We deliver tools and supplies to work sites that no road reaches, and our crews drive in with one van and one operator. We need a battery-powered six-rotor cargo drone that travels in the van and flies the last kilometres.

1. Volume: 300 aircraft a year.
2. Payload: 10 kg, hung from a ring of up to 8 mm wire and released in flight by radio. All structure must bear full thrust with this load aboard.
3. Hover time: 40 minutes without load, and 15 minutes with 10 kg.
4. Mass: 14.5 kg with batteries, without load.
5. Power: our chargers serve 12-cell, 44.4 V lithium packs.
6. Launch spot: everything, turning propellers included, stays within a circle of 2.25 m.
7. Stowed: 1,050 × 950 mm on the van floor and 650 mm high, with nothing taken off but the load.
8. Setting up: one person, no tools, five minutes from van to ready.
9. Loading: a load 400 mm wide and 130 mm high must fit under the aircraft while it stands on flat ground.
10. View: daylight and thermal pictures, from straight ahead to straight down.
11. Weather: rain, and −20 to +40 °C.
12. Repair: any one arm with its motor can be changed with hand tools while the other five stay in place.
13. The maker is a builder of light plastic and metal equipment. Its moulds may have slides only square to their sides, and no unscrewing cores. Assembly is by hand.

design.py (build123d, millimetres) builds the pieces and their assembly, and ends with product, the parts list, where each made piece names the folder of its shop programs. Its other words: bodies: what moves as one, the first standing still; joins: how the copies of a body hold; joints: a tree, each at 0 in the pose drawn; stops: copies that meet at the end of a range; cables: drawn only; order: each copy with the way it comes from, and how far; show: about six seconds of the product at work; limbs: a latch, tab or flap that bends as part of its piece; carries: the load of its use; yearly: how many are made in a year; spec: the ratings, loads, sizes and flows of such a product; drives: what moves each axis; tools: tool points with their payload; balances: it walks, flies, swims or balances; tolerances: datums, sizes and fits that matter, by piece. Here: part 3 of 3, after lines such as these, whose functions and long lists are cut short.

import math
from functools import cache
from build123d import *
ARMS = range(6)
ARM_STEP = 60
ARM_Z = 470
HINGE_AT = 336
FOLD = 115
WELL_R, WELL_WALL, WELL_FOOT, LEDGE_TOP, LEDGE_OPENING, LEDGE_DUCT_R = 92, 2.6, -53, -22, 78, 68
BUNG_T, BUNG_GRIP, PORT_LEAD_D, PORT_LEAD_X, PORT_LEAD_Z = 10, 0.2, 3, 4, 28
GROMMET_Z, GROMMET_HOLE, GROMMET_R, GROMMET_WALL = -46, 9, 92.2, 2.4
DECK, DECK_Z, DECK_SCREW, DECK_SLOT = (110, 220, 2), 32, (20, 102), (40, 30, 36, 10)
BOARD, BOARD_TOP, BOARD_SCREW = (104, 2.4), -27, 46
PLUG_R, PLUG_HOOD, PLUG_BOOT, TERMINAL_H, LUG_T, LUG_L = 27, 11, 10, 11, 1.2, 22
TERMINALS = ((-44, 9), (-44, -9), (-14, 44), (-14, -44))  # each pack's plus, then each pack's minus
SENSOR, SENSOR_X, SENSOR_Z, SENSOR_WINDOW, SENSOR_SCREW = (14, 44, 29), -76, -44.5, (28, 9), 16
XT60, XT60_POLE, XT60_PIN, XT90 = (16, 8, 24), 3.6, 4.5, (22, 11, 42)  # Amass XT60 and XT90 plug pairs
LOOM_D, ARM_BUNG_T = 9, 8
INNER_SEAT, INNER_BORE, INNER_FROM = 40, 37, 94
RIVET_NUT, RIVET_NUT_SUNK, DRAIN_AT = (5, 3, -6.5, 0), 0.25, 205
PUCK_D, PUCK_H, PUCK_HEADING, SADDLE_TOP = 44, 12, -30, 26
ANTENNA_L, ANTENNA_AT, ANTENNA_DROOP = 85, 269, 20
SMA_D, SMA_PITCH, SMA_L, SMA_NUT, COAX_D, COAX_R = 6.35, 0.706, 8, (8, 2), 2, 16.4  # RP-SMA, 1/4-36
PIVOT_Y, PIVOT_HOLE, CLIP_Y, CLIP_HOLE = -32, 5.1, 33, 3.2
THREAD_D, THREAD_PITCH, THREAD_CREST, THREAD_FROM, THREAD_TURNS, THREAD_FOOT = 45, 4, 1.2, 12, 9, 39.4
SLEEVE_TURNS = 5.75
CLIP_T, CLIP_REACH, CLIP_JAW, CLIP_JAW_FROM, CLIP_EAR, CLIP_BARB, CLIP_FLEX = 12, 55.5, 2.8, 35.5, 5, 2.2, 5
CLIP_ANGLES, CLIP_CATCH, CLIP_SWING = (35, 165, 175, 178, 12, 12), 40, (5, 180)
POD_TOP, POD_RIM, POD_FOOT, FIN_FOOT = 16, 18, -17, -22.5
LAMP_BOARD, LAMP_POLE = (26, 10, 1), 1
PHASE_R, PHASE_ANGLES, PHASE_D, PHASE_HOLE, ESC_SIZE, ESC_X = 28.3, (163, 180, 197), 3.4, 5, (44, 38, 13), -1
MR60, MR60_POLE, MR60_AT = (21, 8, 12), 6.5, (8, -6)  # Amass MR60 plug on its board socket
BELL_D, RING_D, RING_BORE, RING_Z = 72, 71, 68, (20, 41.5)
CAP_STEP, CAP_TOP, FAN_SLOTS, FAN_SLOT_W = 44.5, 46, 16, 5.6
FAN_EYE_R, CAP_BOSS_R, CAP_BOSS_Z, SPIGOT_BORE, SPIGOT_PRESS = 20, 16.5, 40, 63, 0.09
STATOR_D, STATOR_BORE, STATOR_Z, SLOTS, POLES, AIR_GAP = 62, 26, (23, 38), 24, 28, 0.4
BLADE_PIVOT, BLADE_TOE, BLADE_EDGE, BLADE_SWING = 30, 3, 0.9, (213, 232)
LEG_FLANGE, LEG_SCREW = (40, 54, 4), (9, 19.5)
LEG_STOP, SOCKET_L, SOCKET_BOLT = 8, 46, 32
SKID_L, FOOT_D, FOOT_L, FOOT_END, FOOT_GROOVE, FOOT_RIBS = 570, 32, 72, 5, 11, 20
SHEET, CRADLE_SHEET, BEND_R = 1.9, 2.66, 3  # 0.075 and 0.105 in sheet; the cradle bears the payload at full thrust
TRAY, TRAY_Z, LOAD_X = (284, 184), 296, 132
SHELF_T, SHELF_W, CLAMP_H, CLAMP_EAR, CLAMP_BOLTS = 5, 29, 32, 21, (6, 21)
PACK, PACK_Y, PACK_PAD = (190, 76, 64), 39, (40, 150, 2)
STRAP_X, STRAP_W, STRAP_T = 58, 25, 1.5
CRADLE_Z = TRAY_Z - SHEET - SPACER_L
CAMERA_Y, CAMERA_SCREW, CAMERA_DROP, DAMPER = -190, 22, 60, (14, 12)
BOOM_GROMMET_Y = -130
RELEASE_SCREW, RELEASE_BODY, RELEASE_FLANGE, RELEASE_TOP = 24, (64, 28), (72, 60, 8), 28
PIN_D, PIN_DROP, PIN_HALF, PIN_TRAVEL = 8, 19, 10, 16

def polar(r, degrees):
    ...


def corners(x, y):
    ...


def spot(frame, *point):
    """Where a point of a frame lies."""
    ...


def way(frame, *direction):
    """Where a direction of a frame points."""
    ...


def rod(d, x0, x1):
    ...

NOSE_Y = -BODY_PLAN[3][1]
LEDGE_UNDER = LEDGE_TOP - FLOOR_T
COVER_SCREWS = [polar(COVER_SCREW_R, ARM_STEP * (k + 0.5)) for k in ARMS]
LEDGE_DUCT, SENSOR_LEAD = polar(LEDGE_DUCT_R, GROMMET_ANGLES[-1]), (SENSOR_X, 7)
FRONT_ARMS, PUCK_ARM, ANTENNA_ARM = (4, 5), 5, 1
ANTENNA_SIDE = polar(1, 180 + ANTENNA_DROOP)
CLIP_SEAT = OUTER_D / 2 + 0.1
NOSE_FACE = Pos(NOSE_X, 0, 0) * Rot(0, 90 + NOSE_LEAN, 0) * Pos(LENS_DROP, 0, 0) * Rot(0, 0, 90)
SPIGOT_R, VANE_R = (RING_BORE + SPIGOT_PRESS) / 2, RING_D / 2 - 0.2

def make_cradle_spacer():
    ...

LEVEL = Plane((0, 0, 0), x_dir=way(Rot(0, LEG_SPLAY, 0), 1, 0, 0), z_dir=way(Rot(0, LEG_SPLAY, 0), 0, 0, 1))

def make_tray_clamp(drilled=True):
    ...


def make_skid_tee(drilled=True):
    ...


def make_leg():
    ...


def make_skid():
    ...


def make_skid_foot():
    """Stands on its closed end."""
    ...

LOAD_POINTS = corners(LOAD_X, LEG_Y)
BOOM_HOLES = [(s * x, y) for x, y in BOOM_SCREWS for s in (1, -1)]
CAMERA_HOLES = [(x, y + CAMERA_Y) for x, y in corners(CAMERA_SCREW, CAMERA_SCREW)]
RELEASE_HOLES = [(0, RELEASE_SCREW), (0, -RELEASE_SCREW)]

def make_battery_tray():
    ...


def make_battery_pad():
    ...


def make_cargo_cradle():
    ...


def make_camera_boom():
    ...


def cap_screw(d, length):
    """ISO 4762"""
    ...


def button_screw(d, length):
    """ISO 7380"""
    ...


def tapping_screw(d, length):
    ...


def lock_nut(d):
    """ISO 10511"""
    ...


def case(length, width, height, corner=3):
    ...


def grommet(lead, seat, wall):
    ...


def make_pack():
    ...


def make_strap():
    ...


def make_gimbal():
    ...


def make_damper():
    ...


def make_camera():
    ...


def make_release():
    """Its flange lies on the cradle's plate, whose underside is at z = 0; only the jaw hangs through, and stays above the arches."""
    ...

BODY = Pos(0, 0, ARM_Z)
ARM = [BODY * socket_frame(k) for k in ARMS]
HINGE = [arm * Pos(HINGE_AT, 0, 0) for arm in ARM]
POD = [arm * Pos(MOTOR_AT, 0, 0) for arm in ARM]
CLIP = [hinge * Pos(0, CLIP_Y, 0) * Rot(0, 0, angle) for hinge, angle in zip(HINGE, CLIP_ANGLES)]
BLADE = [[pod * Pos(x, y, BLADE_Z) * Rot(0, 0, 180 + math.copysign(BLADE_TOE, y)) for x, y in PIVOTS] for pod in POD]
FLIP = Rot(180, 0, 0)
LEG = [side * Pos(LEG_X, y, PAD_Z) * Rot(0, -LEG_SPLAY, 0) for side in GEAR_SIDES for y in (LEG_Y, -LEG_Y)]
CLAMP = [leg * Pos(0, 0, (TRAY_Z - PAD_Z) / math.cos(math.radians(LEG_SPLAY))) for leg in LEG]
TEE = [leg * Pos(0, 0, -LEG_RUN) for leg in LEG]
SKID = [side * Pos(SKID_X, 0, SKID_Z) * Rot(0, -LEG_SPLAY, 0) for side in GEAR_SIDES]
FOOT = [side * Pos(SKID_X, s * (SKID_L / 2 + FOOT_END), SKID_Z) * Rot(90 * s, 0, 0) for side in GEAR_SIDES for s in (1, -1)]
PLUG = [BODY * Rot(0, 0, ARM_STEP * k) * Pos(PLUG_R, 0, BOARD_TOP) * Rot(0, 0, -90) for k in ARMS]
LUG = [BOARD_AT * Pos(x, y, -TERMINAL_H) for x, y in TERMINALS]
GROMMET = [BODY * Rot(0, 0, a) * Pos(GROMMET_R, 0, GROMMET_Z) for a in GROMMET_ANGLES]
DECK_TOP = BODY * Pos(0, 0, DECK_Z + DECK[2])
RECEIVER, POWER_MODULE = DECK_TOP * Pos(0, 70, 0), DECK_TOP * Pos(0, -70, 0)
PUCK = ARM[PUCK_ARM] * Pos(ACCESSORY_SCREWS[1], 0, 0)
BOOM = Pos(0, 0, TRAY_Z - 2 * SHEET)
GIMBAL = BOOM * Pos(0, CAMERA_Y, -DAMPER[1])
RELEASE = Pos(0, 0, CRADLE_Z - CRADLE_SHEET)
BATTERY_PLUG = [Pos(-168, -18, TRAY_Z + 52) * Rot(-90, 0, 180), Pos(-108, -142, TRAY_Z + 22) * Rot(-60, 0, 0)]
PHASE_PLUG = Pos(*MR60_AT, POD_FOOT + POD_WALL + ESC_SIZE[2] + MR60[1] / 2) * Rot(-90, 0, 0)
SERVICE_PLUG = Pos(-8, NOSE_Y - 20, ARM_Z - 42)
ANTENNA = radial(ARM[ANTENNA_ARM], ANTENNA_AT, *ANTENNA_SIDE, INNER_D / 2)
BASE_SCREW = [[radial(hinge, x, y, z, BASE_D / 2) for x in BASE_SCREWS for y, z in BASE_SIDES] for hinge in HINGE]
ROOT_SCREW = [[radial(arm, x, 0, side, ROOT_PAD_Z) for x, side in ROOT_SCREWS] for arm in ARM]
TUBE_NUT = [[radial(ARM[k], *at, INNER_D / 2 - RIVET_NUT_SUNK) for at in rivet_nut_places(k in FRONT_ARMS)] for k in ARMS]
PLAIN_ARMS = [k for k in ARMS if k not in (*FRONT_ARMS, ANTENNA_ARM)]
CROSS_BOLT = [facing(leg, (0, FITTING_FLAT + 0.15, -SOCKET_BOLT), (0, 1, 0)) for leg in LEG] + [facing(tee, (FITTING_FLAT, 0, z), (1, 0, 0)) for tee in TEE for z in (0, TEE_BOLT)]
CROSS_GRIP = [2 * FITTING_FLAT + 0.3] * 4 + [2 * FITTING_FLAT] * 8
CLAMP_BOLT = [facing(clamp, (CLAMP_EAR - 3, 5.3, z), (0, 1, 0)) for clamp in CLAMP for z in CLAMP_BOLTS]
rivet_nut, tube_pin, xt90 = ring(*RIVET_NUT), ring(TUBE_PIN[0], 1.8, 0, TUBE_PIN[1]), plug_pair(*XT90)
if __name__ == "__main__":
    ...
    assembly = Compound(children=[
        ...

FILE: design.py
        *[leg * LEVEL.location * Pos(x, y, -LEG_FLANGE[2]) * FLIP * tapping_screw(4.2, 16) for leg in LEG for x, y in corners(*LEG_SCREW)],  # Socket screw
        *[leg * Pos(0, 0, -LEG_STOP) * make_leg() for leg in LEG],  # Leg
        *[tee * make_skid_tee() for tee in TEE],  # Skid tee
        *[skid * make_skid() for skid in SKID],  # Skid
        *[foot * make_skid_foot() for foot in FOOT],  # Skid foot
        *[bolt * cap_screw(3, 35) for bolt in CROSS_BOLT],  # Cross bolt
        *[bolt * Pos(0, 0, -grip) * FLIP * lock_nut(3) for bolt, grip in zip(CROSS_BOLT, CROSS_GRIP)],  # Cross nut
        *[clamp * make_tray_clamp() for clamp in CLAMP],  # Tray clamp
        *[bolt * cap_screw(4, 16) for bolt in CLAMP_BOLT],  # Tray clamp bolt
        *[bolt * Pos(0, 0, -10.6) * FLIP * lock_nut(4) for bolt in CLAMP_BOLT],  # Tray clamp nut
        Pos(0, 0, TRAY_Z - SHEET) * make_battery_tray(),  # Battery tray-1
        *[Pos(x, y, CRADLE_Z) * make_cradle_spacer() for x, y in LOAD_POINTS],  # Cradle spacer
        RELEASE * make_cargo_cradle(),  # Cargo cradle-1
        *[RELEASE * Pos(x, y) * FLIP * cap_screw(6, 80) for x, y in LOAD_POINTS],  # Load bolt
        *[Pos(x, y, TRAY_Z + SHELF_T) * lock_nut(6) for x, y in LOAD_POINTS],  # Load nut
        RELEASE * make_release(),  # Cargo release-1
        RELEASE * Pos(0, 0, -PIN_DROP) * rod(PIN_D, -PIN_HALF, PIN_HALF),  # Release pin-1
        *[RELEASE * Pos(x, y) * FLIP * cap_screw(4, 8) for x, y in RELEASE_HOLES],  # Release screw, thread lock
        BOOM * make_camera_boom(),  # Camera boom-1
        Pos(0, BOOM_GROMMET_Y, TRAY_Z - 1.5 * SHEET) * Rot(0, 90, 0) * grommet(6, GROMMET_HOLE, SHEET),  # Boom grommet-1
        *[Pos(x, y, TRAY_Z) * button_screw(3, 10) for x, y in BOOM_HOLES],  # Boom screw
        *[BOOM * Pos(x, y) * FLIP * lock_nut(3) for x, y in BOOM_HOLES],  # Boom nut
        *[BOOM * Pos(at) * make_damper() for at in CAMERA_HOLES],  # Camera damper
        GIMBAL * make_gimbal(),  # Gimbal-1
        GIMBAL * Pos(0, 0, -CAMERA_DROP) * make_camera(),  # Camera-1
        *[BOOM * Pos(x, y, SHEET) * button_screw(3, 6) for x, y in CAMERA_HOLES],  # Gimbal screw, thread lock
        *[Pos(s * STRAP_X, 0, TRAY_Z) * make_battery_pad() for s in (1, -1)],  # Battery pad
        *[Pos(0, s * PACK_Y, TRAY_Z + PACK_PAD[2]) * make_pack() for s in (1, -1)],  # Battery
        *[Pos(s * STRAP_X, 0, TRAY_Z) * make_strap() for s in (1, -1)],  # Battery strap
        *[place * xt90 for place in BATTERY_PLUG],  # Battery plug
        SERVICE_PLUG * case(15, 9, 18),  # Service plug-1
    ])


# ---- The product

def copies(piece, count, k=0):
    """The k-th set of so many copies."""
    return [f"{piece}-{k * count + n + 1}" for n in range(count)]


def tube_of(k):
    return "Antenna tube-1" if k == ANTENNA_ARM else f"Front tube-{FRONT_ARMS.index(k) + 1}" if k in FRONT_ARMS else f"Inner tube-{PLAIN_ARMS.index(k) + 1}"


def bung_of(k):
    return "Antenna bung-1" if k == ANTENNA_ARM else f"Arm bung-{k + (k < ANTENNA_ARM)}"


def blades_of(k):
    return copies("Clockwise propeller blade" if k % 2 else "Anticlockwise propeller blade", 2, k // 2)


def rivet_nuts_of(k):
    first = sum(len(places) for places in TUBE_NUT[:k])
    return [f"Rivet nut-{first + n + 1}" for n in range(len(TUBE_NUT[k]))]


def made(folder, material, finish):
    return {"folder": folder, "material": material, "finish": finish}


def bought(name, finish, material, grams, **more):
    return {"bought": name, "finish": finish, "material": material, "grams": grams, **more}


def carbon(size, grams):
    return bought(f"carbon fibre twill tube {size}, cut and drilled", "#1d1e21 plastic", "carbon fibre", grams)


def fastener(name):
    return {"bought": name, "finish": "stainless steel"}


def tapped(d, pitch, places, z0, z1, male=False):
    return [{"male": male, "d": d, "pitch": pitch, "from": [x, y, z0], "to": [x, y, z1]} for x, y in places]


NYLON, ALLOY, SHEET_ALLOY = "PA6-GF30", "aluminium 6061-T6", "aluminium 5052-H32"
BLACK, GREY, BLACK_PAINT, BLACK_METAL = "#232428 plastic", "#3b3e46 plastic", "#1b1c1f paint", "#1b1c1f anodised"
MOTOR = "frameless outer-rotor brushless motor 6215, 24 slots, 28 poles, 180 rpm/V, 44.4 V 2000 W, sensorless"
GIMBAL_UNIT = "gimbal camera with tilt servo and encoder, daylight and 384 x 288 thermal, 12 V 8 W"
RELEASE_UNIT = "cargo release, linear servo with potentiometer, 50 kg, pin push 100 N, 12 V 10 W"

pieces = {
    "Body": made("body", NYLON, BLACK),
    "Canopy": made("canopy", "ASA", "#2b2d33 plastic"),
    "Canopy gasket": made("canopy_gasket", "foam", "black rubber"),
    "Port bung": made("port_bung", "rubber EPDM", "black rubber"),
    "Deck": made("deck", "phenolic laminate", BLACK),
    "Power board": made("power_board", "FR4", "green"),
    "Board cover": made("board_cover", "ABS", BLACK),
    "Cover gasket": made("cover_gasket", "foam", "black rubber"),
    "Arm bung": made("arm_bung", "rubber EPDM", "black rubber"),
    "Antenna bung": made("antenna_bung", "rubber EPDM", "black rubber"),
    "Root collar": made("root_collar", "rubber EPDM", "#2a2b2f rubber"),
    "Puck saddle": made("puck_saddle", "PA12", BLACK),
    "Hinge base": made("hinge_base", NYLON, "#2c2e33 plastic"),
    "Hinge knuckle": made("hinge_knuckle", NYLON, "#2c2e33 plastic"),
    "Lock sleeve": made("lock_sleeve", NYLON, "#303238 plastic"),
    "Arm clip": made("arm_clip", NYLON, BLACK),
    "Pod top": made("pod_top", "aluminium A380", BLACK_PAINT),
    "Pod base": made("pod_base", "aluminium A380", BLACK_PAINT),
    "Pod gasket": made("pod_gasket", "silicone", "black rubber"),
    "Lamp board": made("lamp_board", "FR4", "green"),
    "Lamp lens": made("lamp_lens", "PC", "#1f9e5c plastic"),
    "Stator post": made("stator_post", ALLOY, "aluminium"),
    "Bearing spacer": made("bearing_spacer", ALLOY, "aluminium"),
    "Shaft spacer": made("shaft_spacer", ALLOY, "aluminium"),
    "Motor shaft": made("motor_shaft", "stainless steel 420", "stainless steel"),
    "Bell cap": made("bell_cap", ALLOY, "#34363c anodised"),
    "Flux ring": made("flux_ring", "mild steel S235", BLACK_PAINT),
    "Hub": made("hub", ALLOY, BLACK_METAL),
    "Hub bar": made("hub_bar", ALLOY, "#26272b anodised"),
    "Pivot bush": made("pivot_bush", "stainless steel 303", "stainless steel"),
    "Anticlockwise propeller blade": made("blade_anticlockwise", NYLON, GREY),
    "Clockwise propeller blade": made("blade_clockwise", NYLON, GREY),
    "Leg socket": made("leg_socket", NYLON, BLACK),
    "Skid tee": made("skid_tee", NYLON, BLACK),
    "Skid foot": made("skid_foot", "rubber EPDM", "#2a2b2f rubber"),
    "Tray clamp": made("tray_clamp", NYLON, BLACK),
    "Battery tray": made("battery_tray", SHEET_ALLOY, BLACK_METAL),
    "Battery pad": made("battery_pad", "rubber EPDM", "black rubber"),
    "Cradle spacer": made("cradle_spacer", ALLOY, "aluminium"),
    "Cargo cradle": made("cargo_cradle", SHEET_ALLOY, BLACK_METAL),
    "Camera boom": made("camera_boom", SHEET_ALLOY, BLACK_METAL),
    "Inner tube": carbon("40 x 37", 63), "Front tube": carbon("40 x 37", 63), "Antenna tube": carbon("40 x 37", 63),
    "Outer tube": carbon("30 x 27", 65), "Leg": carbon("20 x 16", 76), "Skid": carbon("20 x 16", 100),
    "Rivet nut": bought("countersunk rivet nut M3, grip 1 to 2", "stainless steel", "stainless steel", 0.8, threads=tapped(3, 0.5, [(0, 0)], 0, RIVET_NUT[2])),
    "Root washer": bought("washer ISO 7093 M3, 3.2 x 9 x 0.8", "stainless steel", "stainless steel", 0.35),
    "Tube pin": bought("spring pin ISO 8752 3 x 6", "stainless steel", "stainless steel", 0.2),
    "Sleeve ring": {"bought": "ORING 36x1.5"},

    "Motor stator": bought(MOTOR, "steel", "electrical steel", 140),
    "Motor winding": bought(MOTOR, "copper", "copper", 55),
    "Motor rotor magnets": bought(MOTOR, "nickel", "neodymium", 48),
    "Bearing outer ring": {"bought": "BEARING 698"},
    "Bearing inner ring": {"bought": "BEARING 698"},
    "Sealing washer": bought("bonded sealing washer M3, 3.2 x 7 x 1", "stainless steel", "stainless steel", 0.2),
    "Gasket limiter": bought("spacer washer 3.2 x 6 x 1.2", "stainless steel", "stainless steel", 0.2),
    "Blade ring": {"bought": "ORING 11x2"},
    "Friction washer": bought("PTFE washer 7 x 18 x 0.5", "white plastic", "PTFE", 0.2),
    "Speed controller": bought("potted FOC speed controller 12S 44.4 V 80 A with soft start and 12 V lamp output", "black plastic", "epoxy", 55),
    "Flight controller": bought("flight controller with gyroscopes, accelerometers and barometer, 5 V 3 W", "#55585f plastic", "ABS", 90),
    "Receiver": bought("radio receiver for control, stop command and video, 12 V 4 W", "black plastic", "ABS", 45),
    "Power module": bought("power module 60 V in, 5 V 3 A and two 12 V 2 A outlets, each fused, with voltage sensor", "aluminium", "aluminium", 60),
    "Current sensor": bought("Hall current sensor 400 A, window 28 x 9, 5 V 0.1 W", "black plastic", "PBT", 35, threads=tapped(3, 0.5, [(0, SENSOR_SCREW), (0, -SENSOR_SCREW)], 0, -7)),
    "Satellite puck": bought("satellite receiver with compass, 5 V 0.5 W", "#34363c plastic", "ABS", 32),
    "Antenna": bought("2.4 GHz rod antenna, RP-SMA", "black plastic", "TPE", 9, threads=tapped(SMA_D, SMA_PITCH, [(0, 0)], SMA_NUT[1] + 1, SMA_L)),
    "Antenna socket": bought("RP-SMA bulkhead socket 1/4-36, right angle, on a 2 mm coaxial lead", "brass", "brass", 4, threads=tapped(SMA_D, SMA_PITCH, [(0, 0)], -1, SMA_L, male=True)),
    "Antenna nut": bought("SMA panel nut 1/4-36", "nickel", "brass", 0.4, threads=tapped(SMA_D, SMA_PITCH, [(0, 0)], 0, SMA_NUT[1])),
    "Arm plug": bought("XT60 plug with elbow hood, and board socket, 60 A", "#e8b81c plastic", "PA6", 9),
    "Phase plug": bought("MR60 three-pole plug and socket, 60 A", "#e8b81c plastic", "PA6", 6),
    "Battery plug": bought("XT90 anti-spark plug pair, 90 A", "#e8b81c plastic", "PA6", 16),
    "Service plug": bought("capped USB service socket", "black plastic", "TPE", 4),
    "Terminal": bought("M6 solder terminal, 160 A", "tin", "brass", 10, threads=tapped(6, 1, [(0, 0)], 0, -TERMINAL_H)),
    "Breather": bought("self-adhesive vent patch 12, a membrane on a polyester carrier", "white plastic", "PET", 0.1),
    "Cable lug": bought("ring lug M6, 8 AWG, with heat-shrink sleeve", "tin", "copper", 4),
    "Grommet": bought("slide-in rubber grommet 6 x 9", "black rubber", "rubber EPDM", 0.7),
    "Boom grommet": bought("rubber grommet 6 x 9 for 2 mm sheet", "black rubber", "rubber EPDM", 0.4),
    "Phase grommet": bought("rubber grommet 3.5 x 5", "black rubber", "rubber EPDM", 0.1),
    "Battery": bought("semi-solid lithium polymer battery 12S 44.4 V 11 Ah 15 C with slow 125 A fuse at its plus pole, protection board and thermistor", "#2c4fb0 plastic", "lithium polymer", 1970),
    "Battery strap": bought("hook-and-loop webbing strap 25 mm", "black fabric", "fabric", 14),
    "Gimbal": bought(GIMBAL_UNIT, "black plastic", "aluminium", 110, threads=tapped(3, 0.5, corners(CAMERA_SCREW, CAMERA_SCREW), 0, -7)),
    "Camera damper": bought("silicone gel mount 14 x 12, M3 stud and M3 hole, 0.6 N/mm", "black rubber", "silicone", 3,
                            threads=[*tapped(3, 0.5, [(0, 0)], 0, -5.5), *tapped(3, 0.5, [(0, 0)], -DAMPER[1], -DAMPER[1] - 6, male=True)]),
    "Camera": bought(GIMBAL_UNIT, "#2c2e33 plastic", "ABS", 130),
    "Cargo release": bought(RELEASE_UNIT, "black plastic", "aluminium", 190, threads=tapped(4, 0.7, RELEASE_HOLES, CRADLE_SHEET, CRADLE_SHEET + 7.5)),
    "Release pin": bought(RELEASE_UNIT, "stainless steel", "stainless steel", 8),
    "Insert": {"bought": "INSERT M3x5"},
    **{name: fastener(size) for size, names in {
        "ISO4762 M3x6": ["Post screw, thread lock"], "ISO4762 M3x8": ["Canopy screw"], "ISO4762 M3x12": ["Root screw, thread lock", "Clamp screw, thread lock"],
        "ISO4762 M3x25": ["Pod screw, thread lock"], "ISO4762 M3x35": ["Cross bolt"], "ISO4762 M3x50": ["Clip bolt"],
        "ISO4762 M4x8": ["Release screw, thread lock"], "ISO4762 M4x10": ["Bar screw, thread lock"], "ISO4762 M4x16": ["Tray clamp bolt"], "ISO4762 M4x18": ["Blade bolt, thread lock"],
        "ISO4762 M5x50": ["Pivot bolt"], "ISO4762 M6x80": ["Load bolt"],
        "ISO7380 M3x6": ["Blanking screw, thread lock", "Lock screw, thread lock", "Gimbal screw, thread lock"],
        "ISO7380 M3x8": ["Deck screw", "Base screw, thread lock", "Sensor screw, thread lock"],
        "ISO7380 M3x10": ["Boom screw", "Saddle screw, thread lock", "Hub screw, thread lock"], "ISO7380 M5x10": ["Shaft screw, thread lock"], "ISO7380 M6x10": ["Terminal screw, thread lock"],
        "TAPPING 2.9x9.5": ["Board screw"], "TAPPING 2.9x13": ["Cover screw"], "TAPPING 4.2x16": ["Socket screw"], "ISO7089 M5": ["Shaft washer"],
        "ISO10511 M3": ["Clip nut", "Cross nut", "Boom nut"], "ISO10511 M4": ["Tray clamp nut"], "ISO10511 M5": ["Pivot nut"], "ISO10511 M6": ["Load nut"],
    }.items() for name in names},
}

OUTER_ARM = {"Hinge knuckle": 1, "Sleeve ring": 1, "Outer tube": 1, "Tube pin": 2, "Pod top": 1, "Phase grommet": 3, "Pod base": 1, "Pod gasket": 1, "Gasket limiter": 2,
             "Clamp screw, thread lock": 4, "Pod screw, thread lock": 2, "Lock screw, thread lock": 2, "Speed controller": 1, "Phase plug": 1,
             "Lamp board": 1, "Lamp lens": 1, "Stator post": 1, "Post screw, thread lock": 3, "Motor stator": 1, "Motor winding": 1, "Bearing outer ring": 2, "Bearing spacer": 1}
ROTOR = {"Bearing inner ring": 2, "Motor shaft": 1, "Shaft spacer": 1, "Shaft washer": 1, "Shaft screw, thread lock": 1, "Bell cap": 1, "Flux ring": 1, "Motor rotor magnets": 1,
         "Hub": 1, "Hub screw, thread lock": 2, "Hub bar": 1, "Blade bolt, thread lock": 2, "Bar screw, thread lock": 1, "Pivot bush": 2, "Friction washer": 4}
UNSCREWED, BLADE_OPEN = 360 * SLEEVE_TURNS, 90 + BLADE_TOE

bodies = {"frame": ["Body-1"], "camera": ["Camera-1"], "release pin": ["Release pin-1"]}
joints, drives, stops, limbs = [], [], [], []
joins = [*[[name, "Body-1", "press"] for name in copies("Insert", 10)],  # knurled, and set with heat
         *[[name, "Body-1", "press"] for name in copies("Grommet", len(GROMMET))], ["Boom grommet-1", "Camera boom-1", "press"],  # grommets are held by their lips
         *[[f"{name}-1", "Deck-1", "glue"] for name in ("Flight controller", "Receiver", "Power module")],  # on double-sided foam tape, which peels off
         ["Satellite puck-1", "Puck saddle-1", "glue"], *[[name, "Battery tray-1", "glue"] for name in copies("Battery pad", 2)],  # on tape too
         ["Port bung-1", "Body-1", "glue"], ["Canopy gasket-1", "Body-1", "glue"],
         ["Cover gasket-1", "Board cover-1", "glue"], ["Breather-1", "Board cover-1", "glue"],  # gaskets and breather are self-adhesive
         *[[name, "Power board-1", "solder"] for name in copies("Arm plug", 6)],  # the socket is soldered, and the plug pulls out of it; drawn as one
         *[[name, "Power board-1", "solder"] for name in copies("Terminal", len(TERMINALS))],
         *[[f"Skid foot-{n + 1}", f"Skid-{n // 2 + 1}", "press"] for n in range(4)],
         *[[f"Tray clamp-{n + 1}", f"Leg-{n + 1}", "clamp"] for n in range(4)],
         *[[strap, name, "tie"] for strap in copies("Battery strap", 2) for name in copies("Battery", 2)]]  # pulled tight, and closed on its hooks; drawn as a ring
for k in ARMS:
    n, before, up = k + 1, (k - 1) % 6 + 1, way(ARM[k], 0, 0, 1)
    bodies[f"outer arm {n}"] = [name for piece, count in OUTER_ARM.items() for name in copies(piece, count, k)]
    bodies[f"sleeve {n}"] = [f"Lock sleeve-{n}"]
    bodies[f"clip {n}"] = [f"Arm clip-{n}", f"Clip bolt-{n}", f"Clip nut-{n}"]
    bodies[f"rotor {n}"] = [name for piece, count in ROTOR.items() for name in copies(piece, count, k)]
    joints += [
        # The arms fold together, since each ends in its neighbour's clip. The pivot bolt draws the lugs onto the knuckle for friction; the sleeve locks it for flight.
        {"name": f"fold {n}", "type": "hinge", "on": "frame", "moves": f"outer arm {n}", "at": spot(HINGE[k], 0, PIVOT_Y, 0), "axis": way(ARM[k], 0, 0, -1), "range": [0, FOLD],
         "after": {f"sleeve {n}": UNSCREWED, f"sleeve {before}": UNSCREWED, f"clip {before}": CLIP_CATCH - CLIP_ANGLES[before - 1], f"fold {before}": 90, f"jaw {before}": CLIP_FLEX},
         "holds_by": [f"Hinge knuckle-{n}", f"Hinge base-{n}"]},
        {"name": f"sleeve {n}", "type": "screw", "on": f"outer arm {n}", "moves": f"sleeve {n}", "at": spot(HINGE[k], 0, 0, 0), "axis": way(ARM[k], 1, 0, 0),
         "pitch": THREAD_PITCH, "range": [0, UNSCREWED], "comes_out": True, "holds_by": [f"Sleeve ring-{n}", f"Lock sleeve-{n}"]},
        {"name": f"clip {n}", "type": "hinge", "on": "frame", "moves": f"clip {n}", "at": spot(CLIP[k], 0, 0, 0), "axis": up,
         "range": [CLIP_SWING[0] - CLIP_ANGLES[k], CLIP_SWING[1] - CLIP_ANGLES[k]], "holds_by": [f"Arm clip-{n}", f"Hinge base-{n}"]},
        {"name": f"rotor {n}", "type": "hinge", "on": f"outer arm {n}", "moves": f"rotor {n}", "at": spot(POD[k], 0, 0, STATOR_Z[0]), "axis": way(ARM[k], 0, 0, -1 if k % 2 else 1)}]
    for side, blade_name, place, turn, ring_name, washer_name in zip("ab", blades_of(k), BLADE[k], (-1, 1), copies("Blade ring", 2, k), copies("Friction washer", 4, k)[1::2]):
        bodies[f"blade {n}{side}"] = [blade_name, ring_name]
        joints.append({"name": f"blade {n}{side}", "type": "hinge", "on": f"rotor {n}", "moves": f"blade {n}{side}", "at": spot(place, 0, 0, 0), "axis": way(ARM[k], 0, 0, turn),
                       "range": [0, BLADE_SWING[(side == "b") != (k % 2 == 1)]], "holds_by": [ring_name, washer_name]})
    limbs.append({"name": f"jaw {n}", "of": f"Arm clip-{n}", "box": [[CLIP_JAW_FROM + 1, -CLIP_T, CLIP_SEAT - CLIP_BARB - 0.3], [CLIP_REACH + 25, CLIP_T, 30]],
                  "at": spot(CLIP[k], CLIP_JAW_FROM + 1, 0, CLIP_SEAT + CLIP_JAW / 2), "axis": way(CLIP[k], 0, -1, 0), "range": [0, CLIP_FLEX]})
    drives.append({"joint": f"rotor {n}", "by": [f"Motor stator-{n}", f"Motor rotor magnets-{n}"], "rated": 1.5, "peak": 3, "speed": 6200 * 6, "brake": False})
    stops += [{"joint": f"fold {n}", "at": at, "between": [f"Hinge knuckle-{n}", f"Hinge base-{n}"]} for at in (0, FOLD)]
    joins += [[f"Root collar-{n}", tube_of(k), "press"], [bung_of(k), tube_of(k), "press"],
              *[[name, tube_of(k), "crimp"] for name in rivet_nuts_of(k)],  # drawn without their heads and upset collars
              [f"Outer tube-{n}", f"Hinge knuckle-{n}", "glue"], *[[name, f"Hinge knuckle-{n}", "press"] for name in copies("Tube pin", 2, k)],
              *[[f"{half}-{n}", f"Outer tube-{n}", "clamp"] for half in ("Pod top", "Pod base")],
              *[[f"{name}-{n}", f"Pod base-{n}", "glue"] for name in ("Speed controller", "Lamp board", "Lamp lens")],
              [f"Phase plug-{n}", f"Speed controller-{n}", "glue"],  # the socket is potted in, and the plug pulls out of it; drawn as one
              *[[name, f"Pod top-{n}", "press"] for name in copies("Phase grommet", 3, k)],
              [f"Motor stator-{n}", f"Stator post-{n}", "glue"], [f"Motor shaft-{n}", f"Bell cap-{n}", "press"],
              [f"Flux ring-{n}", f"Bell cap-{n}", "press"], [f"Motor rotor magnets-{n}", f"Flux ring-{n}", "glue"],  # the finished bell is balanced with putty between the magnets
              *[[name, f"Stator post-{n}", "press"] for name in copies("Bearing outer ring", 2, k)]]
joints += [{"name": "camera tilt", "type": "hinge", "on": "frame", "moves": "camera", "at": spot(GIMBAL, 0, 0, -CAMERA_DROP), "axis": [1, 0, 0], "range": [-25, 90]},
           {"name": "cargo pin", "type": "slide", "on": "frame", "moves": "release pin", "at": spot(RELEASE, 0, 0, -PIN_DROP), "axis": [1, 0, 0], "range": [0, PIN_TRAVEL]}]
drives += [{"joint": "camera tilt", "by": ["Gimbal-1", "Camera-1"], "rated": 0.1, "peak": 0.2, "speed": 90},
           {"joint": "cargo pin", "by": ["Cargo release-1", "Release pin-1"], "rated": 100, "peak": 150, "speed": 30}]

# Supply rails
#   44.4 V (50.4 charged), 70 A in loaded hover: two 12S packs in parallel, each through its own XT90 plug, 8 AWG pair and two M6 terminals to the power board.
#       Both plus leads pass through the Hall sensor. From its reading the flight controller counts the charge, and holds the sum to 180 A (90 A a plug),
#       which lifts 1.9 times the take-off weight. It lets 300 A pass for 2 s: 150 A a plug, within the XT90's burst rating of 180 A.
#       A slow 125 A fuse in each pack guards the leads up to the arm fuses.
#       There is no main switch: pulled plugs isolate the aircraft, and the radio's stop command disarms all six motors.
#   44.4 V, 11.5 A in hover and 50 A at peak for each rotor: a 60 A fuse of its own on the board, XT60 plug, loom, speed controller, MR60 plug, three phase leads.
#       The loom is a twisted 12 AWG pair, whose field cancels at the compass, and the throttle core, in one braided sleeve; that core leaves it at the plug's hood.
#       No brakes or encoders. Each controller feeds its lamp board with 12 V, 30 mA.
#   44.4 V through a 3 A fuse and an XT30 plug: power module.
#   5 V, 3 A from the power module: flight controller, and through it current sensor, satellite puck and service socket.
#   12 V, 2 A from the power module: receiver, and through it the gimbal camera, with its commands and video. A coaxial lead goes to the antenna's socket.
#   12 V, 2 A from the power module, fused apart: cargo release, with the flight controller's command.
# Grey cables, and black ones that run alone, hold supply, return and signal cores in one sheath; their small plugs are left out
WORLD = Pos(0, 0, 0)
X, Y, Z = (1, 0, 0), (0, 1, 0), (0, 0, 1)
BACK_X, BACK_Y, BACK_Z = (-1, 0, 0), (0, -1, 0), (0, 0, -1)


def along(frame, *stations, body="frame"):
    return [[body, spot(frame, *at), way(frame, *Vector(direction).normalized())] for at, direction in stations]


def cable(d, colour, *ways):
    return {"d": d, "finish": f"{colour} rubber", "through": [station for part in ways for station in part]}


COIL_R, COIL_PITCH, COIL_TURNS = 8, 84, 6.5


def coil_point(turns):
    """The loom's helix, which opens out of the arm's axis in its first turn and closes into it in its last."""
    r = COIL_R * math.sin(math.pi / 2 * max(0, min(1, turns, COIL_TURNS - turns))) ** 2
    return Vector(INNER_FROM + ARM_BUNG_T + turns * COIL_PITCH, *polar(r, 360 * turns - 90))


def down_the_arm(k):
    """From the bung to the speed controller. The stiff sleeve is set to a helix, which pays out the 54 mm that the fold takes from a store of 74, and draws them back."""
    outer, stations = f"outer arm {k + 1}", along(ARM[k], ((INNER_FROM, 0, 0), X))
    for n in range(round(8 * COIL_TURNS) + 1):
        at, heading = coil_point(n / 8), coil_point(n / 8 + 0.001) - coil_point(n / 8 - 0.001)
        if abs(at.X - HINGE_AT) > COIL_PITCH / 8:
            stations += along(ARM[k], (tuple(at), tuple(heading)), body=outer if at.X > HINGE_AT else "frame")
    return stations + along(POD[k], ((ESC_X - ESC_SIZE[0] / 2, 0, -6.5), X), body=outer)


PORT_Z = DECK_Z + DECK[2] + 11
cables = []
for k in ARMS:
    outer = f"outer arm {k + 1}"
    cables.append(cable(LOOM_D, "black", along(PLUG[k], ((0, PLUG_BOOT, XT60[2] + PLUG_HOOD / 2), Y)), down_the_arm(k)))
    sx, sy = polar(1, ARM_STEP * k)
    side, row = math.copysign(1, sx), math.copysign(1, sy) * (k % 3 > 0)
    drop = [((side * DECK_SLOT[0], row * 22, DECK_Z + 1), BACK_Z)] if row else [((side * 56, 0, PORT_Z), (side, 0, 0)), ((side * 68, 0, DECK_Z + 1), BACK_Z), ((side * 56, 0, 21), (-side, 0, 0))]
    cables.append(cable(2.5, "grey", along(BODY, ((side * 28, row * 20, PORT_Z), (side, 0, 0)), *drop), along(PLUG[k], ((0, 0, XT60[2] + PLUG_HOOD), BACK_Z))))
    # The phase leads lie in a loop, so that the pod opens by 30 mm before their plug is pulled
    for a, pole in zip(PHASE_ANGLES, (MR60_POLE, 0, -MR60_POLE)):
        x, y = polar(PHASE_R, a)
        cables.append(cable(PHASE_D, "black", along(POD[k] * PHASE_PLUG, ((pole, 0, 0), Z), body=outer),
                            along(POD[k], ((-15 + 0.3 * pole, 11 + 0.9 * pole, 0.2), (-1, -0.6, -0.2)), ((x, y, POD_TOP - 3), Z), ((x, y, STATOR_Z[0] - 2.5), Z), body=outer)))
    for y, colour in ((LAMP_POLE, "red"), (-LAMP_POLE, "black")):
        cables.append(cable(1.2, colour, along(POD[k], ((ESC_X + ESC_SIZE[0] / 2, y, -5), X), body=outer), along(POD[k] * NOSE_FACE, ((y, 0, 0), Z), body=outer)))

PACK_END, LEAD_Z, POLE = -PACK[0] / 2, TRAY_Z + 48, 5.5
for s in (1, -1):
    cables.append(cable(6, "blue", along(WORLD, ((PACK_END, PACK_Y - s * POLE + 6, LEAD_Z), BACK_X), ((-140, PACK_Y - s * POLE + 14, LEAD_Z + 2), BACK_X)), along(BATTERY_PLUG[0], ((-s * POLE, 0, XT90[2]), BACK_Z))))
    cables.append(cable(6, "blue", along(WORLD, ((PACK_END, -PACK_Y + s * POLE, LEAD_Z + 6), BACK_X), ((-121 - s * POLE, -66, LEAD_Z + 6), BACK_Y)), along(BATTERY_PLUG[1], ((-s * POLE, 0, XT90[2]), BACK_Z))))
# From the plugs to the terminals, in their order: plug, its pole, and the way up to the body
for n, (plug, pole, rise) in enumerate((
        (0, -POLE, [((-160, -42, TRAY_Z + 78), Z), ((-140, -6, TRAY_Z + 116), (1, 1, 0.4))]),
        (1, -POLE, [((-112, -178, TRAY_Z + 42), (0, -0.15, 1)), ((-108, -120, TRAY_Z + 72), Y), ((-115, -58, TRAY_Z + 72), (-0.4, 1, 0.1)), ((-134, -28, TRAY_Z + 100), (-0.1, 0.6, 1))]),
        (0, POLE, [((-171, -42, TRAY_Z + 78), Z), ((-152, 2, TRAY_Z + 116), (0.6, 1, 0.4))]),
        (1, POLE, [((-101, -178, TRAY_Z + 42), (0, -0.15, 1)), ((-97, -120, TRAY_Z + 72), Y), ((-105, -66, TRAY_Z + 74), (-0.4, 1, 0.3)), ((-122, -44, TRAY_Z + 102), (-0.1, 0.3, 1))]))):
    cables.append(cable(6, "blue", along(BATTERY_PLUG[plug], ((pole, 0, 0), BACK_Z)), along(WORLD, *rise), along(GROMMET[n], ((4, 0, 0), BACK_X), ((-4, 0, 0), BACK_X)), along(LUG[n], ((-LUG_L, 0, -3.5), X))))
cables += [
    cable(2.5, "grey", along(BODY, ((*SENSOR_LEAD, LEDGE_UNDER), Z), ((SENSOR_X, 9, 0), Z), ((SENSOR_X + 2, 9, DECK_Z), Z), ((-58, 6, PORT_Z + 1), X), ((-28, 4, PORT_Z), X))),
    # Power module, flight controller, receiver and antenna
    *[cable(1.8, colour, along(BODY, ((2.5 * s, 0, BOARD_TOP + 7), Z), ((12 + s, s - 7, 18), (1, -0.6, 0.6)), ((DECK_SLOT[0] + s, -36, DECK_Z + 1), (0, -0.5, 1))),
            along(POWER_MODULE, ((44 + s, 12, 12), (0, -1, -0.1)), ((27, -s, 8), BACK_X))) for s, colour in ((1, "red"), (-1, "black"))],
    cable(3, "grey", along(POWER_MODULE, ((0, 18, 8), Y)), along(DECK_TOP, ((0, -36, 8), Y))),
    cable(3, "grey", along(DECK_TOP, ((0, 36, 8), Y)), along(RECEIVER, ((0, -20, 8), Y))),
    *[cable(1.6, colour, along(POWER_MODULE, ((x, 0, 16), (0, 0.5, 1))), along(DECK_TOP, ((x, -36, 27), Y), ((x, 36, 27), Y)), along(RECEIVER, ((x, 0, 14), (0, 0.5, -1)))) for x, colour in ((1, "red"), (-1, "black"))],
    cable(COAX_D, "black", along(RECEIVER, ((27, -8, 7), X)), along(BODY, ((DECK_SLOT[0], 42, DECK_Z + 1), (0, -0.6, -1)), ((42, 44, 12), (0.2, 0.6, -0.8))),
          along(ARM[ANTENNA_ARM], *[((x, *[COAX_R * v for v in ANTENNA_SIDE]), X) for x in (WELL_R - 4, INNER_FROM + ARM_BUNG_T, ANTENNA_AT - 3)]))]
# Satellite puck and service socket, through the bung in the nose
for s, start in ((1, along(PUCK, ((-PUCK_D / 2, 0, SADDLE_TOP + 6), BACK_X), ((-40, -14, 31), (-0.6, -1, -0.2))) + along(BODY, ((24, NOSE_Y - 17, 24), BACK_X))),
                 (-1, along(SERVICE_PLUG, ((0, 0, 3), Z), ((0, 0, 18), Z)) + along(BODY, ((-5, NOSE_Y - 17, 10), (0, 0.1, 1))))):
    cables.append(cable(PORT_LEAD_D, "black", start, along(BODY, *[((s * PORT_LEAD_X, NOSE_Y + y, PORT_LEAD_Z), Y) for y in (-1, BUNG_T + 1)],
                        ((s * 10, -125, 40), (s * 0.3, 1, 0.4)), ((s * 14, -88, 58), Y), ((s * 14, -55, 56), (0, 1, -0.5)), ((s * 14, -36, PORT_Z), Y))))
# Camera and cargo release, through the front grommet and the boom; the release's lead stays above the cradle
for x, start, end in ((1.5, along(RECEIVER, ((-27, 0, 7), BACK_X), ((-43, -24, 14), BACK_Y)) + along(BODY, ((-43, -20, PORT_Z + 8), BACK_Y)), along(GIMBAL, ((0, 20, -14), BACK_Y))),
                      (-1.5, along(POWER_MODULE, ((-27, 0, 8), BACK_X), ((-41, 14, 11), Y)), along(WORLD, ((-1.5, -100, CRADLE_Z + 18), Y)) + along(RELEASE, ((0, -RELEASE_BODY[1] / 2, 20), Y)))):
    cables.append(cable(2.8, "black", start, along(BODY, ((x - DECK_SLOT[0], 2 * x - 38, DECK_Z + 1), BACK_Z), ((x - 18, -56, 4), (0.6, -0.5, -1)), ((x + LEDGE_DUCT[0], LEDGE_DUCT[1], LEDGE_UNDER), BACK_Z)),
                        along(GROMMET[-1], ((-4, x, 0), X), ((5, x, 0), X)),
                        along(WORLD, ((x - 10, -124, ARM_Z - 80), BACK_Z), ((x, BOOM_GROMMET_Y, TRAY_Z + 2), BACK_Z), ((x, BOOM_GROMMET_Y, TRAY_Z - 7), BACK_Z)), end))


def put(names, frame=WORLD, direction=Z, travel=30, **more):
    return {"put": [names] if isinstance(names, str) else names, "from": way(frame, *direction), "travel": travel, **more}


def group(name, first, *steps):
    return {"group": name, "steps": [{"put": first if isinstance(first, list) else [first]}, *steps]}


def arm_steps(k):
    n, arm = k + 1, ARM[k]
    outer, inner = copies("Bearing outer ring", 2, k), copies("Bearing inner ring", 2, k)
    nuts = [put(name, place, Z, 10) for name, place in zip(rivet_nuts_of(k), TUBE_NUT[k])]
    sideways = [put(name, place, Z, 15) for name, place in zip(copies("Base screw, thread lock", 6, k), BASE_SCREW[k])]
    inward = [-19 * v for v in way(ANTENNA, *Z)]
    socket = [{"put": ["Antenna socket-1"], "path": [inward, [80 * v for v in way(arm, *X)]]}, put("Antenna nut-1", ANTENNA, Z, 12)] * (k == ANTENNA_ARM)
    return [
        group(f"bell {n}", f"Bell cap-{n}", put(f"Motor shaft-{n}", arm, Z, 40), put(f"Flux ring-{n}", arm, BACK_Z), put(f"Motor rotor magnets-{n}", arm, BACK_Z)),
        group(f"motor {n}", f"Stator post-{n}", put([outer[1], inner[1]], arm, BACK_Z), put(f"Bearing spacer-{n}", arm, BACK_Z), put(f"Shaft spacer-{n}", arm, BACK_Z), put([outer[0], inner[0]], arm, BACK_Z),
              put([f"Motor stator-{n}", f"Motor winding-{n}"], arm), put(f"@bell {n}", arm, Z, 40), put(f"Shaft washer-{n}", arm, BACK_Z, 5), put(f"Shaft screw, thread lock-{n}", arm, BACK_Z, 15)),
        group(f"pod top {n}", f"Pod top-{n}", put(copies("Phase grommet", 3, k), arm, Z, 6), put(f"@motor {n}", arm), put(copies("Post screw, thread lock", 3, k), arm, BACK_Z)),
        group(f"pod base {n}", f"Pod base-{n}", put(f"Speed controller-{n}", arm), put(f"Phase plug-{n}", arm), put(f"Lamp board-{n}", POD[k] * NOSE_FACE), put(f"Lamp lens-{n}", POD[k] * NOSE_FACE)),
        group(f"outer arm {n}", f"Hinge knuckle-{n}", put(f"Sleeve ring-{n}", arm, X, 15), put(f"Outer tube-{n}", arm, X, 90),
              *[put(name, arm, side, 10) for name, side in zip(copies("Tube pin", 2, k), (Y, BACK_Y))]),
        group(f"arm {n}", tube_of(k), *nuts, *socket, put(f"Hinge base-{n}", arm, X, 70), *sideways, *[put("Antenna-1", ANTENNA, Z, 15)] * (k == ANTENNA_ARM), put(f"Root collar-{n}", arm, BACK_X, 125),
              put(f"@outer arm {n}", arm, BACK_Y, 70), put(f"Pivot bolt-{n}", arm, Z, 55), put(f"Pivot nut-{n}", arm, BACK_Z, 10),
              put(f"Lock sleeve-{n}", arm, X, 310, lead=THREAD_PITCH, at=spot(HINGE[k], 0, 0, 0)),
              put(f"Arm clip-{n}", arm, Y), put(f"Clip bolt-{n}", arm, Z, 55), put(f"Clip nut-{n}", arm, BACK_Z, 10),
              put(f"@pod base {n}", arm, BACK_Z), put(f"Pod gasket-{n}", arm), put(copies("Gasket limiter", 2, k), arm, Z, 5), put(f"@pod top {n}", arm),
              put(copies("Lock screw, thread lock", 2, k), arm), put(copies("Clamp screw, thread lock", 4, k), arm), put(copies("Pod screw, thread lock", 2, k), arm, BACK_Z),
              put(bung_of(k), arm, BACK_X, 15))]


def root_steps(k):
    screws = zip(copies("Root washer", 2, k), copies("Root screw, thread lock", 2, k), ROOT_SCREW[k])
    return [put(f"@arm {k + 1}", ARM[k], X, 110), *[put(name, place) for washer, screw, place in screws for name in (washer, screw)]]


def propeller_steps(k):
    n, arm, washers = k + 1, ARM[k], copies("Friction washer", 4, k)
    return [put(f"Hub-{n}", arm), put(copies("Hub screw, thread lock", 2, k), arm), put(copies("Pivot bush", 2, k), arm), put(washers[::2], arm),
            *[put(name, arm) for name in (blades_of(k) if k % 2 else blades_of(k)[::-1])], put(copies("Blade ring", 2, k), arm), put(washers[1::2], arm),
            put(f"Hub bar-{n}", arm), put([*copies("Blade bolt, thread lock", 2, k), f"Bar screw, thread lock-{n}"], arm)]


def gear_steps(side):
    steps = []
    for n in (2 * side, 2 * side + 1):
        steps += [group(f"leg {n + 1}", f"Leg-{n + 1}", put(f"Tray clamp-{n + 1}", LEG[n], Z, 150), put(copies("Tray clamp bolt", 2, n), LEG[n], Y), put(copies("Tray clamp nut", 2, n), LEG[n], BACK_Y)),
                  put(f"Leg socket-{n + 1}", direction=BACK_Z), put(copies("Socket screw", 4, n), direction=BACK_Z, travel=16),
                  put(f"@leg {n + 1}", LEG[n], BACK_Z, 45), put(f"Cross bolt-{n + 1}", LEG[n], Y, 40), put(f"Cross nut-{n + 1}", LEG[n], BACK_Y, 10),
                  put(f"Skid tee-{n + 1}", LEG[n], BACK_Z, 40)]
    bolts = range(4 + 4 * side + 1, 4 + 4 * side + 5)
    return [*steps, put(f"Skid-{side + 1}", direction=Y, travel=SKID_L), put([f"Cross bolt-{n}" for n in bolts], SKID[side], X, 40), put([f"Cross nut-{n}" for n in bolts], SKID[side], BACK_X, 10),
            *[put(f"Skid foot-{n + 1}", FOOT[n], BACK_Z, FOOT_L) for n in (2 * side, 2 * side + 1)]]


order = [
    group("power board", "Power board-1", put(copies("Arm plug", 6)), put(copies("Terminal", len(TERMINALS)), direction=BACK_Z)),
    *[step for k in ARMS for step in arm_steps(k)],
    group("cover", "Board cover-1", put(["Cover gasket-1", "Breather-1"])),
    {"put": ["Body-1"]}, put(copies("Insert", 10)), put("@power board", direction=BACK_Z, travel=70), put(copies("Board screw", 4), direction=BACK_Z),
    put("Current sensor-1", direction=BACK_Z, travel=40), put(copies("Sensor screw, thread lock", 2)), put(copies("Grommet", len(GROMMET)), direction=BACK_Z, travel=15),
    put(copies("Cable lug", len(LUG)), direction=BACK_Z), put(copies("Terminal screw, thread lock", len(LUG)), direction=BACK_Z),
    put("@cover", direction=BACK_Z), put(copies("Cover screw", len(COVER_SCREWS)), direction=BACK_Z),
    *[step for k in ARMS for step in root_steps(k)], *gear_steps(0), *gear_steps(1),
    group("camera", ["Gimbal-1", "Camera-1"], put(copies("Camera damper", 4), travel=10)),
    group("tray", "Battery tray-1", put(copies("Battery pad", 2)), put("Camera boom-1", direction=BACK_Z), put(copies("Boom screw", 4)), put(copies("Boom nut", 4), direction=BACK_Z),
          put("Boom grommet-1", travel=8), put("@camera", direction=BACK_Z), put(copies("Gimbal screw, thread lock", 4))),
    group("cradle", "Cargo cradle-1", put(["Cargo release-1", "Release pin-1"], travel=40), put(copies("Release screw, thread lock", 2), direction=BACK_Z)),
    put("@tray", direction=BACK_Z), put(copies("Cradle spacer", 4), direction=BACK_Z), put("@cradle", direction=BACK_Z),
    *[put(f"Load nut-{n + 1}", direction=(-math.copysign(1, x), 0, 0), travel=20) for n, (x, y) in enumerate(LOAD_POINTS)], put(copies("Load bolt", 4), direction=BACK_Z, travel=85),
    put("Deck-1"), put(copies("Deck screw", 4)), put(["Flight controller-1", "Receiver-1", "Power module-1"]),
    put(copies("Blanking screw, thread lock", 3), ARM[FRONT_ARMS[0]]), put("Puck saddle-1", PUCK), put(copies("Saddle screw, thread lock", 2), PUCK), put("Satellite puck-1", PUCK), put("Service plug-1", direction=BACK_Y),
    put("Port bung-1"), put("Canopy gasket-1"), put("Canopy-1", travel=40), put(copies("Sealing washer", 6)), put(copies("Canopy screw", 6)),
    put("Battery-2", direction=Y, travel=180), put("Battery-1", direction=Y, travel=100), {"put": copies("Battery strap", 2), "in_place": "threaded"},
    put(copies("Battery plug", 2), direction=BACK_X),
    *[step for k in ARMS for step in propeller_steps(k)]]


def all_six(joint, value):
    return {f"{joint} {k + 1}": value for k in ARMS}


ALL_BLADES_OPEN = {f"blade {k + 1}{side}": BLADE_OPEN for k in ARMS for side in "ab"}
show = [{"move": {**all_six("sleeve", UNSCREWED), **{f"clip {k + 1}": CLIP_CATCH - CLIP_ANGLES[k] for k in ARMS}}, "seconds": 0.7},
        {"move": {**all_six("fold", FOLD), **all_six("jaw", CLIP_FLEX)}, "seconds": 1.1}, {"move": all_six("jaw", 0), "seconds": 0.1}, {"move": all_six("jaw", CLIP_FLEX), "seconds": 0.1},
        {"move": {**all_six("fold", 0), **all_six("jaw", 0)}, "seconds": 1.1}, {"move": all_six("sleeve", 0), "seconds": 0.6},
        {"move": ALL_BLADES_OPEN, "seconds": 0.8}, {"light": True, "seconds": 0.2},
        {"move": {**all_six("rotor", 1440), "camera tilt": 80, "cargo pin": PIN_TRAVEL}, "seconds": 2, "steady": True}]

product = {
    "name": "Folding cargo hexacopter drone", "yearly": 300, "pieces": pieces, "bodies": bodies, "joins": joins, "joints": joints, "stops": stops, "limbs": limbs, "drives": drives,
    "tools": [{"on": "Cargo release-1", "at": spot(RELEASE, 0, 0, -PIN_DROP), "payload_kg": 10}], "balances": True,
    "carries": [{"on": ["Cargo release-1"], "newtons": 98}],
    "cables": cables, "order": order, "show": show,
    # The flux ring drives the cap by its press fit alone, which stays tight in frost
    "tolerances": {"Bell cap": {"features": [{"at": [*polar(SPIGOT_R, 180 / FAN_SLOTS), CAP_BOSS_Z], "size": "js7"}]},
                   "Flux ring": {"features": [{"at": [RING_BORE / 2, 0, CAP_BOSS_Z], "size": "JS7"}]}},
    # Watts and rpm are those of a hover with 10 kg, which the packs last for 19 minutes; the hours are flown without a load
    "spec": {"grams": 14500, "volts": 44.4, "watts": 2900, "run_hours": 0.67, "use": "outdoor, vehicle", "rpm": 3800,
             "loads": [{"on": "Pod top-1", "newtons": 118, "way": [0, 0, 1], "at": spot(POD[0], 0, 0, POD_TOP)},  # one rotor's peak thrust
                       {"on": "Cargo release-1", "newtons": 280, "way": [0, 0, -1], "at": spot(RELEASE, 0, 0, -PIN_DROP)}]},  # the payload at that thrust of all six
}
